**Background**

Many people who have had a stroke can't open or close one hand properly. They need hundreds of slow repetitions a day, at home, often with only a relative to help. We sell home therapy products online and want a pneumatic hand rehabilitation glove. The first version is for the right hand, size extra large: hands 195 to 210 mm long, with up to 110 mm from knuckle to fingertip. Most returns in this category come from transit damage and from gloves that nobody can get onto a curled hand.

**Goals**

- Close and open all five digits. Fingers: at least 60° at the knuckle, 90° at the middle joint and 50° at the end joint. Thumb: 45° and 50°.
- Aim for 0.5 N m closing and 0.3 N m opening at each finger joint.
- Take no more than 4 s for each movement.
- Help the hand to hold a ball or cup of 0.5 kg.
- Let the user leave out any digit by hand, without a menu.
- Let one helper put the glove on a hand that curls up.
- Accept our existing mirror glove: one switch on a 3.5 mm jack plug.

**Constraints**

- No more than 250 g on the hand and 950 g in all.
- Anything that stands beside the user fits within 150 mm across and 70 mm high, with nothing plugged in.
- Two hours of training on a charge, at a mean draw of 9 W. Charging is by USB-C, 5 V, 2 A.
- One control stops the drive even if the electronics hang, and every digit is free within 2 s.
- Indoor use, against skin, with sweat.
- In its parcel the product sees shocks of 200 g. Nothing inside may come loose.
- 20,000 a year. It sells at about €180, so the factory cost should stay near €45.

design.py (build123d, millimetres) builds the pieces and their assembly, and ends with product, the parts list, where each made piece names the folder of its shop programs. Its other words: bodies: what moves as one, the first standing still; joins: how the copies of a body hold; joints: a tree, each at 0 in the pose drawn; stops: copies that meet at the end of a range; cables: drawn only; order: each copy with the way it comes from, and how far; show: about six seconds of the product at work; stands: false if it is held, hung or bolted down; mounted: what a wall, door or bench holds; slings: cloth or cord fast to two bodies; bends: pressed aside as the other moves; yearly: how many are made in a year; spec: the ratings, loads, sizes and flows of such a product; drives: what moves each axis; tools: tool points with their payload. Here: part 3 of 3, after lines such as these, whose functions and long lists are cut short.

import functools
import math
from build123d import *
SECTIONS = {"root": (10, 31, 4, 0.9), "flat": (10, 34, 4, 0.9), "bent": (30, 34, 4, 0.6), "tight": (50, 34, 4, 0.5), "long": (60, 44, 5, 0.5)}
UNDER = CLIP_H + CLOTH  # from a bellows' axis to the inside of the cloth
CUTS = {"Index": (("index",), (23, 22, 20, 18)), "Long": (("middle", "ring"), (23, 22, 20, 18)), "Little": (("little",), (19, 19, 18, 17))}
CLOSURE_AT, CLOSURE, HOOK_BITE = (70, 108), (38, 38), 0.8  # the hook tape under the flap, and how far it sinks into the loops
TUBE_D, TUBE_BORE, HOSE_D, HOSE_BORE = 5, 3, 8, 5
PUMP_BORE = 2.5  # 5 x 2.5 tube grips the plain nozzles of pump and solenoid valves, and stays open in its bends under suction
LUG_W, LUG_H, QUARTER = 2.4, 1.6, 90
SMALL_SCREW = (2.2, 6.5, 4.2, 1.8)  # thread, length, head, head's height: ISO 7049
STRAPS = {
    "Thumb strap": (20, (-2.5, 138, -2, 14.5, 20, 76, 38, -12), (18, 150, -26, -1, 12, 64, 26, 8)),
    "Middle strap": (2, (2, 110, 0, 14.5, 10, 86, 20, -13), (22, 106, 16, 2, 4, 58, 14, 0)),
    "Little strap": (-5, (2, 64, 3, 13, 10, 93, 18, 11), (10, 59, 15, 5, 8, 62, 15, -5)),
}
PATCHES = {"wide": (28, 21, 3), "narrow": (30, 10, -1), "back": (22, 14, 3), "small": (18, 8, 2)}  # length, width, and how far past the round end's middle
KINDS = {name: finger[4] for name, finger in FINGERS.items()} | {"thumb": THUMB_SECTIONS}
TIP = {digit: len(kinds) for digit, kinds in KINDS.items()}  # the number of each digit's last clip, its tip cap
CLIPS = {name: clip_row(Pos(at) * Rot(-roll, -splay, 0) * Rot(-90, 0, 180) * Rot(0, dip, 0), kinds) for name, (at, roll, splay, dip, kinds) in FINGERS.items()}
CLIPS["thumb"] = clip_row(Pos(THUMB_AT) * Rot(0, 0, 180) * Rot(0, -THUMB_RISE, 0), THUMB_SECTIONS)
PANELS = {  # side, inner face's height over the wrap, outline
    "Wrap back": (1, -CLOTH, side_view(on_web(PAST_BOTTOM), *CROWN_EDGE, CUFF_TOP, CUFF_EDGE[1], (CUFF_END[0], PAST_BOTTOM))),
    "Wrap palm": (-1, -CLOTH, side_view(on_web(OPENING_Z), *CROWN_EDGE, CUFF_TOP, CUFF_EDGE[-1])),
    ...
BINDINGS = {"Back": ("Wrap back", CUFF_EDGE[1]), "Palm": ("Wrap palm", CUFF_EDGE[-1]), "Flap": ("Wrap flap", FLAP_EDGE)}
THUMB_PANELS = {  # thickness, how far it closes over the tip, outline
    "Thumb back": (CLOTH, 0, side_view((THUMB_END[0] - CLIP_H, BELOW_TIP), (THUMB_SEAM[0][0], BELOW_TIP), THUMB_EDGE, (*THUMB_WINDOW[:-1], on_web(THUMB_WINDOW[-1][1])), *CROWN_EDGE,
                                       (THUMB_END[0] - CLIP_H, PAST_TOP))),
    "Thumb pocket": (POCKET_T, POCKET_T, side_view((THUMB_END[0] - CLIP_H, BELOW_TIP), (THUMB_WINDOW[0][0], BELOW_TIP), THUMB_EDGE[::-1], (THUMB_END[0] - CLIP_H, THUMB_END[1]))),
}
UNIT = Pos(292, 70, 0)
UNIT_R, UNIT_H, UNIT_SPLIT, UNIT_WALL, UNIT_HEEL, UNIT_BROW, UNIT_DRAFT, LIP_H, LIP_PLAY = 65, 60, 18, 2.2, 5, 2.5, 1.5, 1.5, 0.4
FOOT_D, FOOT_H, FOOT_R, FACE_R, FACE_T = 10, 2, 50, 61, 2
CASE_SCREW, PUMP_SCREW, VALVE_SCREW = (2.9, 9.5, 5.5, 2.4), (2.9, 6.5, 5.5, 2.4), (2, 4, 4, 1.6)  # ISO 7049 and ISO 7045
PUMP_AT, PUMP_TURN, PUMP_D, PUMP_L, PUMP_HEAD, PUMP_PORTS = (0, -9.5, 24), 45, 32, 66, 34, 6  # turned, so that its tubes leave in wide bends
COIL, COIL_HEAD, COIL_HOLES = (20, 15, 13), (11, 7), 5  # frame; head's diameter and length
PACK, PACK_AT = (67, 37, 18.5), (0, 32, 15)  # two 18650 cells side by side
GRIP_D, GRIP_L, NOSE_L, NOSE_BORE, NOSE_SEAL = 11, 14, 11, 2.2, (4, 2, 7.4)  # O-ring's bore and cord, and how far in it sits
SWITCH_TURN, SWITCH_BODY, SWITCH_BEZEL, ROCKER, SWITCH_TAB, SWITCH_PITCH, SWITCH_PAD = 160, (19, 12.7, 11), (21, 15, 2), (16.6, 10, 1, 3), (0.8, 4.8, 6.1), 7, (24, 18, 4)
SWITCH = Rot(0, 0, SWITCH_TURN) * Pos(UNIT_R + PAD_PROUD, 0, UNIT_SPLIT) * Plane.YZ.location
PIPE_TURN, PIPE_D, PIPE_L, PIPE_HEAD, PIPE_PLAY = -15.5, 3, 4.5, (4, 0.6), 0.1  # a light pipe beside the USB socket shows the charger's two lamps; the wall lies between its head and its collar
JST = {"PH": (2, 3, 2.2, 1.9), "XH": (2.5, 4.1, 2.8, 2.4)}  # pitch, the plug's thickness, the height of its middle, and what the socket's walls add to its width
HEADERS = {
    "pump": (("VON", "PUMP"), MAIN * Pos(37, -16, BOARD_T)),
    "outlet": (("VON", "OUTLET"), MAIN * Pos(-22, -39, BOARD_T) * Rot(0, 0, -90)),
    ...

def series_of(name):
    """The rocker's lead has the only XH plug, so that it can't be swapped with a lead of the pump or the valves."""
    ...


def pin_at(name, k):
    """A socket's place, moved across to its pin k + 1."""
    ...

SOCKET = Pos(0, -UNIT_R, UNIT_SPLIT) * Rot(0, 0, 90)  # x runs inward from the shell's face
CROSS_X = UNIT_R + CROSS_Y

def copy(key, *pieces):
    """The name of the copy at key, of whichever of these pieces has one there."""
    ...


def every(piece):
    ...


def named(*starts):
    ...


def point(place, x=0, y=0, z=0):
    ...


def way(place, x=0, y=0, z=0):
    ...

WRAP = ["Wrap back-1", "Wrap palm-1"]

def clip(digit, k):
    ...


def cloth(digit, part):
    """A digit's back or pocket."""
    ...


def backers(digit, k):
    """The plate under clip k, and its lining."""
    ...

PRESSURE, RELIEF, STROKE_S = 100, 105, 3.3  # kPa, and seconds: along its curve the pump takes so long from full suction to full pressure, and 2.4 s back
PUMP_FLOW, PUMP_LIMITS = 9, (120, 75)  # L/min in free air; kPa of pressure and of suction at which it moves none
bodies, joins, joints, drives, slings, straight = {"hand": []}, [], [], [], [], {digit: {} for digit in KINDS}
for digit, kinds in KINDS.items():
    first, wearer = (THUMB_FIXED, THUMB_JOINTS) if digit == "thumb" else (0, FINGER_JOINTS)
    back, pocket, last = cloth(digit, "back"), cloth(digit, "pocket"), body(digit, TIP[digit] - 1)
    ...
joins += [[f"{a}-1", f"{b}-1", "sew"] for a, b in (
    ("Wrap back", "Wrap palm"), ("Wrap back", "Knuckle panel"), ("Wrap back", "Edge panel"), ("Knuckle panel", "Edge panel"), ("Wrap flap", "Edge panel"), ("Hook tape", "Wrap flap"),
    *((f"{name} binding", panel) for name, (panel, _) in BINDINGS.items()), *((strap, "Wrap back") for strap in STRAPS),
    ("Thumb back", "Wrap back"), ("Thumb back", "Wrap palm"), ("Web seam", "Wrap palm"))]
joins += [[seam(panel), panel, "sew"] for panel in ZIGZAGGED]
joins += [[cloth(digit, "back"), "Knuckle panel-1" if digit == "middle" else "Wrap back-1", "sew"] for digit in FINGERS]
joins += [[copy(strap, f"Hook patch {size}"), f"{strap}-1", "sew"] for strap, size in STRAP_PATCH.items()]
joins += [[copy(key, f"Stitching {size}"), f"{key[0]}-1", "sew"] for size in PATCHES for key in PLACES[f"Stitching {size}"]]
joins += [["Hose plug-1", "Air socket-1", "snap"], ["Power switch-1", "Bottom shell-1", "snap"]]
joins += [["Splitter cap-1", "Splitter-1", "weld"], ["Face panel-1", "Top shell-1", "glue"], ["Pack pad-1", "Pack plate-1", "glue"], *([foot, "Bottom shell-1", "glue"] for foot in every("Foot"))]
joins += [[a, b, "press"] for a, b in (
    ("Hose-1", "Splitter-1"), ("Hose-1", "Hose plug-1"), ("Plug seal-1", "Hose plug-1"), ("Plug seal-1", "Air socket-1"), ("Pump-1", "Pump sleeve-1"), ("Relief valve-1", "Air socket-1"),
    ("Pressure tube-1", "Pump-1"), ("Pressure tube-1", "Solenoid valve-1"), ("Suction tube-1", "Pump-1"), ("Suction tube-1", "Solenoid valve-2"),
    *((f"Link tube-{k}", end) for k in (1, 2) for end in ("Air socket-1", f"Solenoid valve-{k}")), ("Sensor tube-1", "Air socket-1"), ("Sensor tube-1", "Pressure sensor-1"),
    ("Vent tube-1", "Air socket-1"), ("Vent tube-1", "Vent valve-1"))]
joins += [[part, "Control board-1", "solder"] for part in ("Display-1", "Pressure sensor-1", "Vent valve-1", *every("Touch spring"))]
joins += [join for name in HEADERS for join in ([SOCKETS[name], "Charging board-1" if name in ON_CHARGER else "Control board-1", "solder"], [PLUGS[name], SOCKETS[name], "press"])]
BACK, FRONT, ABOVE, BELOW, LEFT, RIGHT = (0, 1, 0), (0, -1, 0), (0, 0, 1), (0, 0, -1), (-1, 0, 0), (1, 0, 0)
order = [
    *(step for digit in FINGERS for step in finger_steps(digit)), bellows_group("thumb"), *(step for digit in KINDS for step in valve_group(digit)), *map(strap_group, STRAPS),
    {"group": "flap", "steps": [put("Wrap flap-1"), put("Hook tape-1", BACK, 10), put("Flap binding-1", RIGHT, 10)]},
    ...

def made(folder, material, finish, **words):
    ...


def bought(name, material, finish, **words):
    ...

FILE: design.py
BLUE, BLACK_CLOTH, BLACK, WHITE, NAVY = "#1636b8 fabric", "#141416 fabric", "#1c1c1e plastic", "#f0f0ee plastic", "#27386e plastic"
AIR_RATING = "+{} and -{} kPa".format(*PUMP_LIMITS)
slug = lambda name: name.lower().replace(" ", "_")
pieces = {
    **{name: made(slug(name), "fabric", BLACK_CLOTH) for name in PANELS},
    **{name: made(slug(name), "fabric", BLUE) for name in (*THUMB_PANELS, *STRAPS, *(f"{cut} {part}" for cut in CUTS for part in ("back", "pocket")))},
    **{name: made(slug(name), "felt", BLACK_CLOTH) for name in ("Lining", "Tip lining")},
    **{f"Hook patch {size}": made(f"hook_patch_{size}", "fabric", BLACK_CLOTH) for size in ("wide", "narrow")},
    "Hook tape": bought(f"hook tape {CLOSURE[1]} wide", "fabric", BLACK_CLOTH),
    **{f"{name} binding": bought(f"elastic binding tape 16 wide, {name.lower()}", "fabric", "#1c1c1e fabric") for name in BINDINGS},
    **{f"Stitching {size}": bought(f"polyester sewing thread, {size} patch", "fabric", "#0e2078 fabric") for size in PATCHES},
    **{name: bought(f"polyester sewing thread, {name.lower()}", "fabric", "#4672e0 fabric") for name in (
        *(f"{cut} overlock" for cut in (*CUTS, "Thumb back", "Thumb palm")), "Wrap back seam", "Wrap palm seam")},
    "Web seam": bought("polyester sewing thread, web seam", "fabric", "#08080a fabric"),
    **{f"{name} binding seam": bought(f"polyester sewing thread, {name.lower()} binding", "fabric", "#08080a fabric") for name in BINDINGS},
    **{f"Bellows {kind}": made(f"bellows_{kind}", "PVC", "#2a2a2c plastic", flexible=True) for kind in SECTIONS},
    **{name: made(slug(name), "PA6", BLACK, set=True) for name in ("Ring clip", "Tip cap")},
    **{name: made(slug(name), "PA6", BLACK) for name in ("Base clip", "Backing plate", "Tip plate")},
    **{name: made(slug(name), "TPU", BLACK) for name in ("Tip plug", "Base fitting")},  # 70 Shore D; the bellows' cement takes it too
    "Valve body": made("valve_body", "acetal (POM)", WHITE),
    "Valve plug": made("valve_plug", "acetal (POM)", WHITE),
    "Valve seal": made("valve_seal", "silicone", "#dfe3e4 rubber"),
    **{f"{digit.title()} {part}": bought(f"polyurethane tube 5 x 3, {digit} {part}", "TPU", "black rubber") for digit in KINDS for part in ("tube", "feed")},
    "Splitter": made("splitter", "PP", BLACK),
    "Splitter cap": made("splitter_cap", "PP", BLACK),
    "Box base": made("box_base", "ABS", BLACK),
    "Box lid": made("box_lid", "ABS", "#303032 plastic"),
    "Hose": bought("polyurethane hose 8 x 5", "TPU", "black rubber"),
    "Hose plug": made("hose_plug", "acetal (POM)", WHITE),
    "Plug seal": {"bought": f"ORING {NOSE_SEAL[0]}x{NOSE_SEAL[1]}"},
    "Bottom shell": made("bottom_shell", "ABS", NAVY),
    "Top shell": made("top_shell", "ABS", NAVY),
    "Face panel": made("face_panel", "acrylic", "smoked clear"),
    "Air socket": made("air_socket", "PP", WHITE),
    "Pump sleeve": made("pump_sleeve", "rubber EPDM", "black rubber"),
    "Pack plate": made("pack_plate", "galvanised steel DX51D", "zinc steel"),
    "Pack pad": made("pack_pad", "foam", "black rubber"),
    "Control board": made("control_board", "FR4", "green"),
    "Charging board": made("charging_board", "FR4", "green"),
    "Pump": bought(f"diaphragm air pump {PUMP_D} mm, brushed motor 7.4 V 9 W, {PUMP_FLOW} L/min, {AIR_RATING}", "steel", "zinc steel", grams=160),
    "Vent valve": bought(f"solenoid air valve 2/2 with solder pins, normally open, 7.4 V 0.75 W, {AIR_RATING}", "steel", "zinc steel", grams=8),
    "Solenoid valve": bought(f"solenoid air valve 3/2, 7.4 V 1.5 W, {AIR_RATING}", "steel", "zinc steel", grams=22, threads=[
        {"male": False, "d": VALVE_SCREW[0], "pitch": 0.4, "from": [x, 0, -COIL[2] / 2], "to": [x, 0, 4 - COIL[2] / 2]} for x in (-COIL_HOLES, COIL_HOLES)]),
    "Relief valve": bought(f"miniature relief valve {RELIEF} kPa with rubber socket", "TPE", WHITE, grams=2),
    **{name: bought(f"silicone tube {TUBE_D} x {PUMP_BORE}, {name.lower()}", "silicone", "#dfe3e4 rubber") for name in ("Pressure tube", "Suction tube", "Link tube")},
    **{name: bought(f"silicone tube 5 x 2, {name.lower()}", "silicone", "#dfe3e4 rubber") for name in ("Sensor tube", "Vent tube")},
    "Light pipe": bought(f"panel light pipe {PIPE_D} mm with retaining collar", "PC", "clear"),
    "Battery pack": bought("lithium battery pack 2 x 18650, 7.4 V 3000 mAh, with protection board and thermistor", "steel", "#2a62c4 plastic", grams=102),
    "Power switch": {"bought": "SWITCH rocker"},
    "Display": bought("backlit segment LCD module with HT1621 driver, 5 V 0.15 W", "glass", "#101418 plastic", grams=18),
    "Pressure sensor": bought("pressure sensor XGZP6859A, -100 to +200 kPa, 5 V", "PPS-GF40", BLACK, grams=1),
    "Touch spring": bought("touch key spring 9 x 12", "spring steel", "nickel", grams=0.4),
    **{name: bought(f"JST PH {name.lower()}, 2 A", "PA6", WHITE) for name in named("Lead", "Upright socket")},
    **{f"Switch lead {part}": bought(f"JST XH lead {part} 2 way, 3 A", "PA6", WHITE) for part in ("socket", "plug")},
    **{name: {"bought": f"TAPPING {size[0]}x{size[1]}"} for name, size in (
        ("Box screw", SMALL_SCREW), ("Board screw", SMALL_SCREW), ("Case screw", CASE_SCREW), ("Plate screw", CASE_SCREW), ("Pump screw", PUMP_SCREW))},
    "Valve screw": {"bought": f"ISO7045 M{VALVE_SCREW[0]}x{VALVE_SCREW[1]}"},  # with a dry nylon patch as thread locker
    "Washer": {"bought": "ISO7089 M3"},
    "Foot": {"bought": f"FOOT {FOOT_D}x{FOOT_H}"},
}


WIRE_COLOURS = {"PACK": "red", "VBAT": "red", "VON": "red", "MIRROR": "white", "NTC": "yellow", "USB": "blue"}  # the returns are black


def plug_back(name, k, out=-1):
    """Where the wire of pin k + 1 enters a plug, or leaves it."""
    back = UNIT * pin_at(name, k) * Pos(2, 0, JST[series_of(name)][2])
    return ["hand", point(back), way(back, x=out)]


def lead(plug, *through, start=None):
    """One wire for each pin of a plug, from the same pin of the plug start or from a part. through: place, heading, and the step from one wire to the next."""
    nets, wires = HEADERS[plug][0], []
    for k, net in enumerate(nets):
        places = [["hand", point(UNIT, *(Vector(at) + Vector(step) * (k - (len(nets) - 1) / 2))), list(to)] for at, to, step in through]
        wires.append({"d": 1.3, "finish": f"{WIRE_COLOURS.get(net, 'black')} rubber", "through": [*([plug_back(start, k, 1)] if start else []), *places, plug_back(plug, k)]})
    return wires


def pose(digits, part):
    return {name: round(angle * part, 1) for digit in digits for name, angle in straight[digit].items()}


product = {
    "name": "Pneumatic hand rehabilitation glove",
    "yearly": 20000,
    "pieces": pieces,
    "bodies": bodies,
    "joins": joins,
    "joints": joints,
    "drives": drives,
    "slings": slings,
    "bends": [[cloth("little", "pocket"), piece] for piece in (clip("little", TIP["little"]), *backers("little", TIP["little"]))],  # its tip cap curls the stretch cloth along
    "stops": [{"joint": f"{digit} valve", "at": at, "between": [copy(digit, "Valve plug"), copy(digit, "Valve body")]} for digit in KINDS for at in (0, QUARTER)],
    "tools": [{"on": clip(digit, TIP[digit]), "at": point(CLIPS[digit][-1], z=-UNDER), "payload_kg": 0.1} for digit in KINDS],

    # 5 V, 2 A: USB-C socket -> charger on the charging board -> "pack" lead (1 plus, red; 2 minus, black; 3 thermistor, yellow) -> battery pack.
    #   The charger lights a red lamp while it charges and a green one when the pack is full, with the rocker on or off.
    # 7.4 V, 1.7 A (1.9 A from a full pack): pack -> 2.5 A fuse -> "feed" to "supply" lead, pin to like pin (1 USB present, blue, which locks the pump out; 2 mirror switch, white; 3 minus, black; 4 plus, red)
    #   -> "switch" lead and rocker -> all of the control board.
    #   Pump, 1.2 A: Q1 with its flyback diode, "pump" lead. Outlet and inlet valves, 0.2 A each: Q2 and Q3, "outlet" and "inlet" leads. Vent valve, 0.1 A: Q5, on the board.
    # 5 V, 50 mA: U1 -> microcontroller, buzzer and touch keys, and through Q4 display and pressure sensor, all on the control board.
    # Outlet and inlet valve on: room air is pumped into the glove. Both off: the pump draws it out. The vent valve is held shut only while the glove works.
    # The rocker is the stop: it cuts pump and valves whatever the microcontroller does, and the vent valve lets pressure or suction go in about a second.
    # The relief valve opens 15 kPa under the pump's limit.
    "cables": [
        *lead("pump", ((PUMP_AT[0] + PUMP_L / 2, PUMP_AT[1] - 8, PUMP_AT[2] + 7), RIGHT, (0, 2, 0)), ((48, -16, 42), ABOVE, (0, 2, 0))),
        *lead("outlet", ((-35, -39, UNIT_SPLIT + COIL[2] / 2), ABOVE, (2, 0, 0)), ((-31, -47, 41), (0.5, -0.3, 1), (2, 0, 0))),
        *lead("inlet", ((24, -39, UNIT_SPLIT + COIL[2] / 2), ABOVE, (2, 0, 0)), ((23, -49, 42), ABOVE, (2, 0, 0))),
        *lead("switch", (point(SWITCH, z=-SWITCH_BODY[2] - SWITCH_TAB[2]), way(SWITCH, z=-1), way(SWITCH, x=SWITCH_PITCH)), ((-39, 10, 28), (-1, -1, 4), (0, -2, -1)),
              ((-48, -7, 48), (0, -3, 1), (-2, 0, -1))),
        *lead("supply", ((44, -5, 34), (1, 0.2, 0.6), (1.4, 0, -1.4)), ((51, -2, 43), ABOVE, (0, 2, 0)), start="feed"),
        *lead("pack", ((PACK[0] / 2, 21, PACK_AT[2] + 14), RIGHT, (0, 0, 2)), ((52, 14, 42), (-1, -5, 1), (-4, -1, 0))),
    ],
    "order": order,
    "show": [
        {"move": pose(KINDS, 0.8), "seconds": 1.8},
        {"move": pose(KINDS, 0), "seconds": 1.8},
        {"move": pose(KINDS, 0.8), "seconds": 1.8},
        {"move": {f"{digit} valve": QUARTER for digit in KINDS}, "seconds": 0.4},  # shut under suction, the valves hold the glove straight while it is put on
        {"move": {f"{digit} valve": 0 for digit in ("thumb", "index")}, "seconds": 0.4},
        {"move": pose(("thumb", "index"), 0), "seconds": 1.8},  # with three valves shut, only thumb and index are trained
    ],
    "stands": False,
    "mounted": [*WRAP, *every("Foot")],  # the wearer's hand carries the wrap; the unit only stands on its feet, and the splitter box hangs on its tubes
    "spec": {
        "grams": 778,
        "volts": 7.4, "watts": 9, "run_hours": 2,  # the mean of 13 W to close, 10 W to open and a second's rest after each stroke
        "flows": [{"of": "air", "bar": PRESSURE / 100, "in": point(UNIT * SOCKET, CROSS_X - 4), "out": point(CLIPS[digit][-1]), "open": {f"{digit} valve": 0},
                   "shut": {f"{digit} valve": QUARTER}, "bore": 1.5} for digit in KINDS],
    },
}
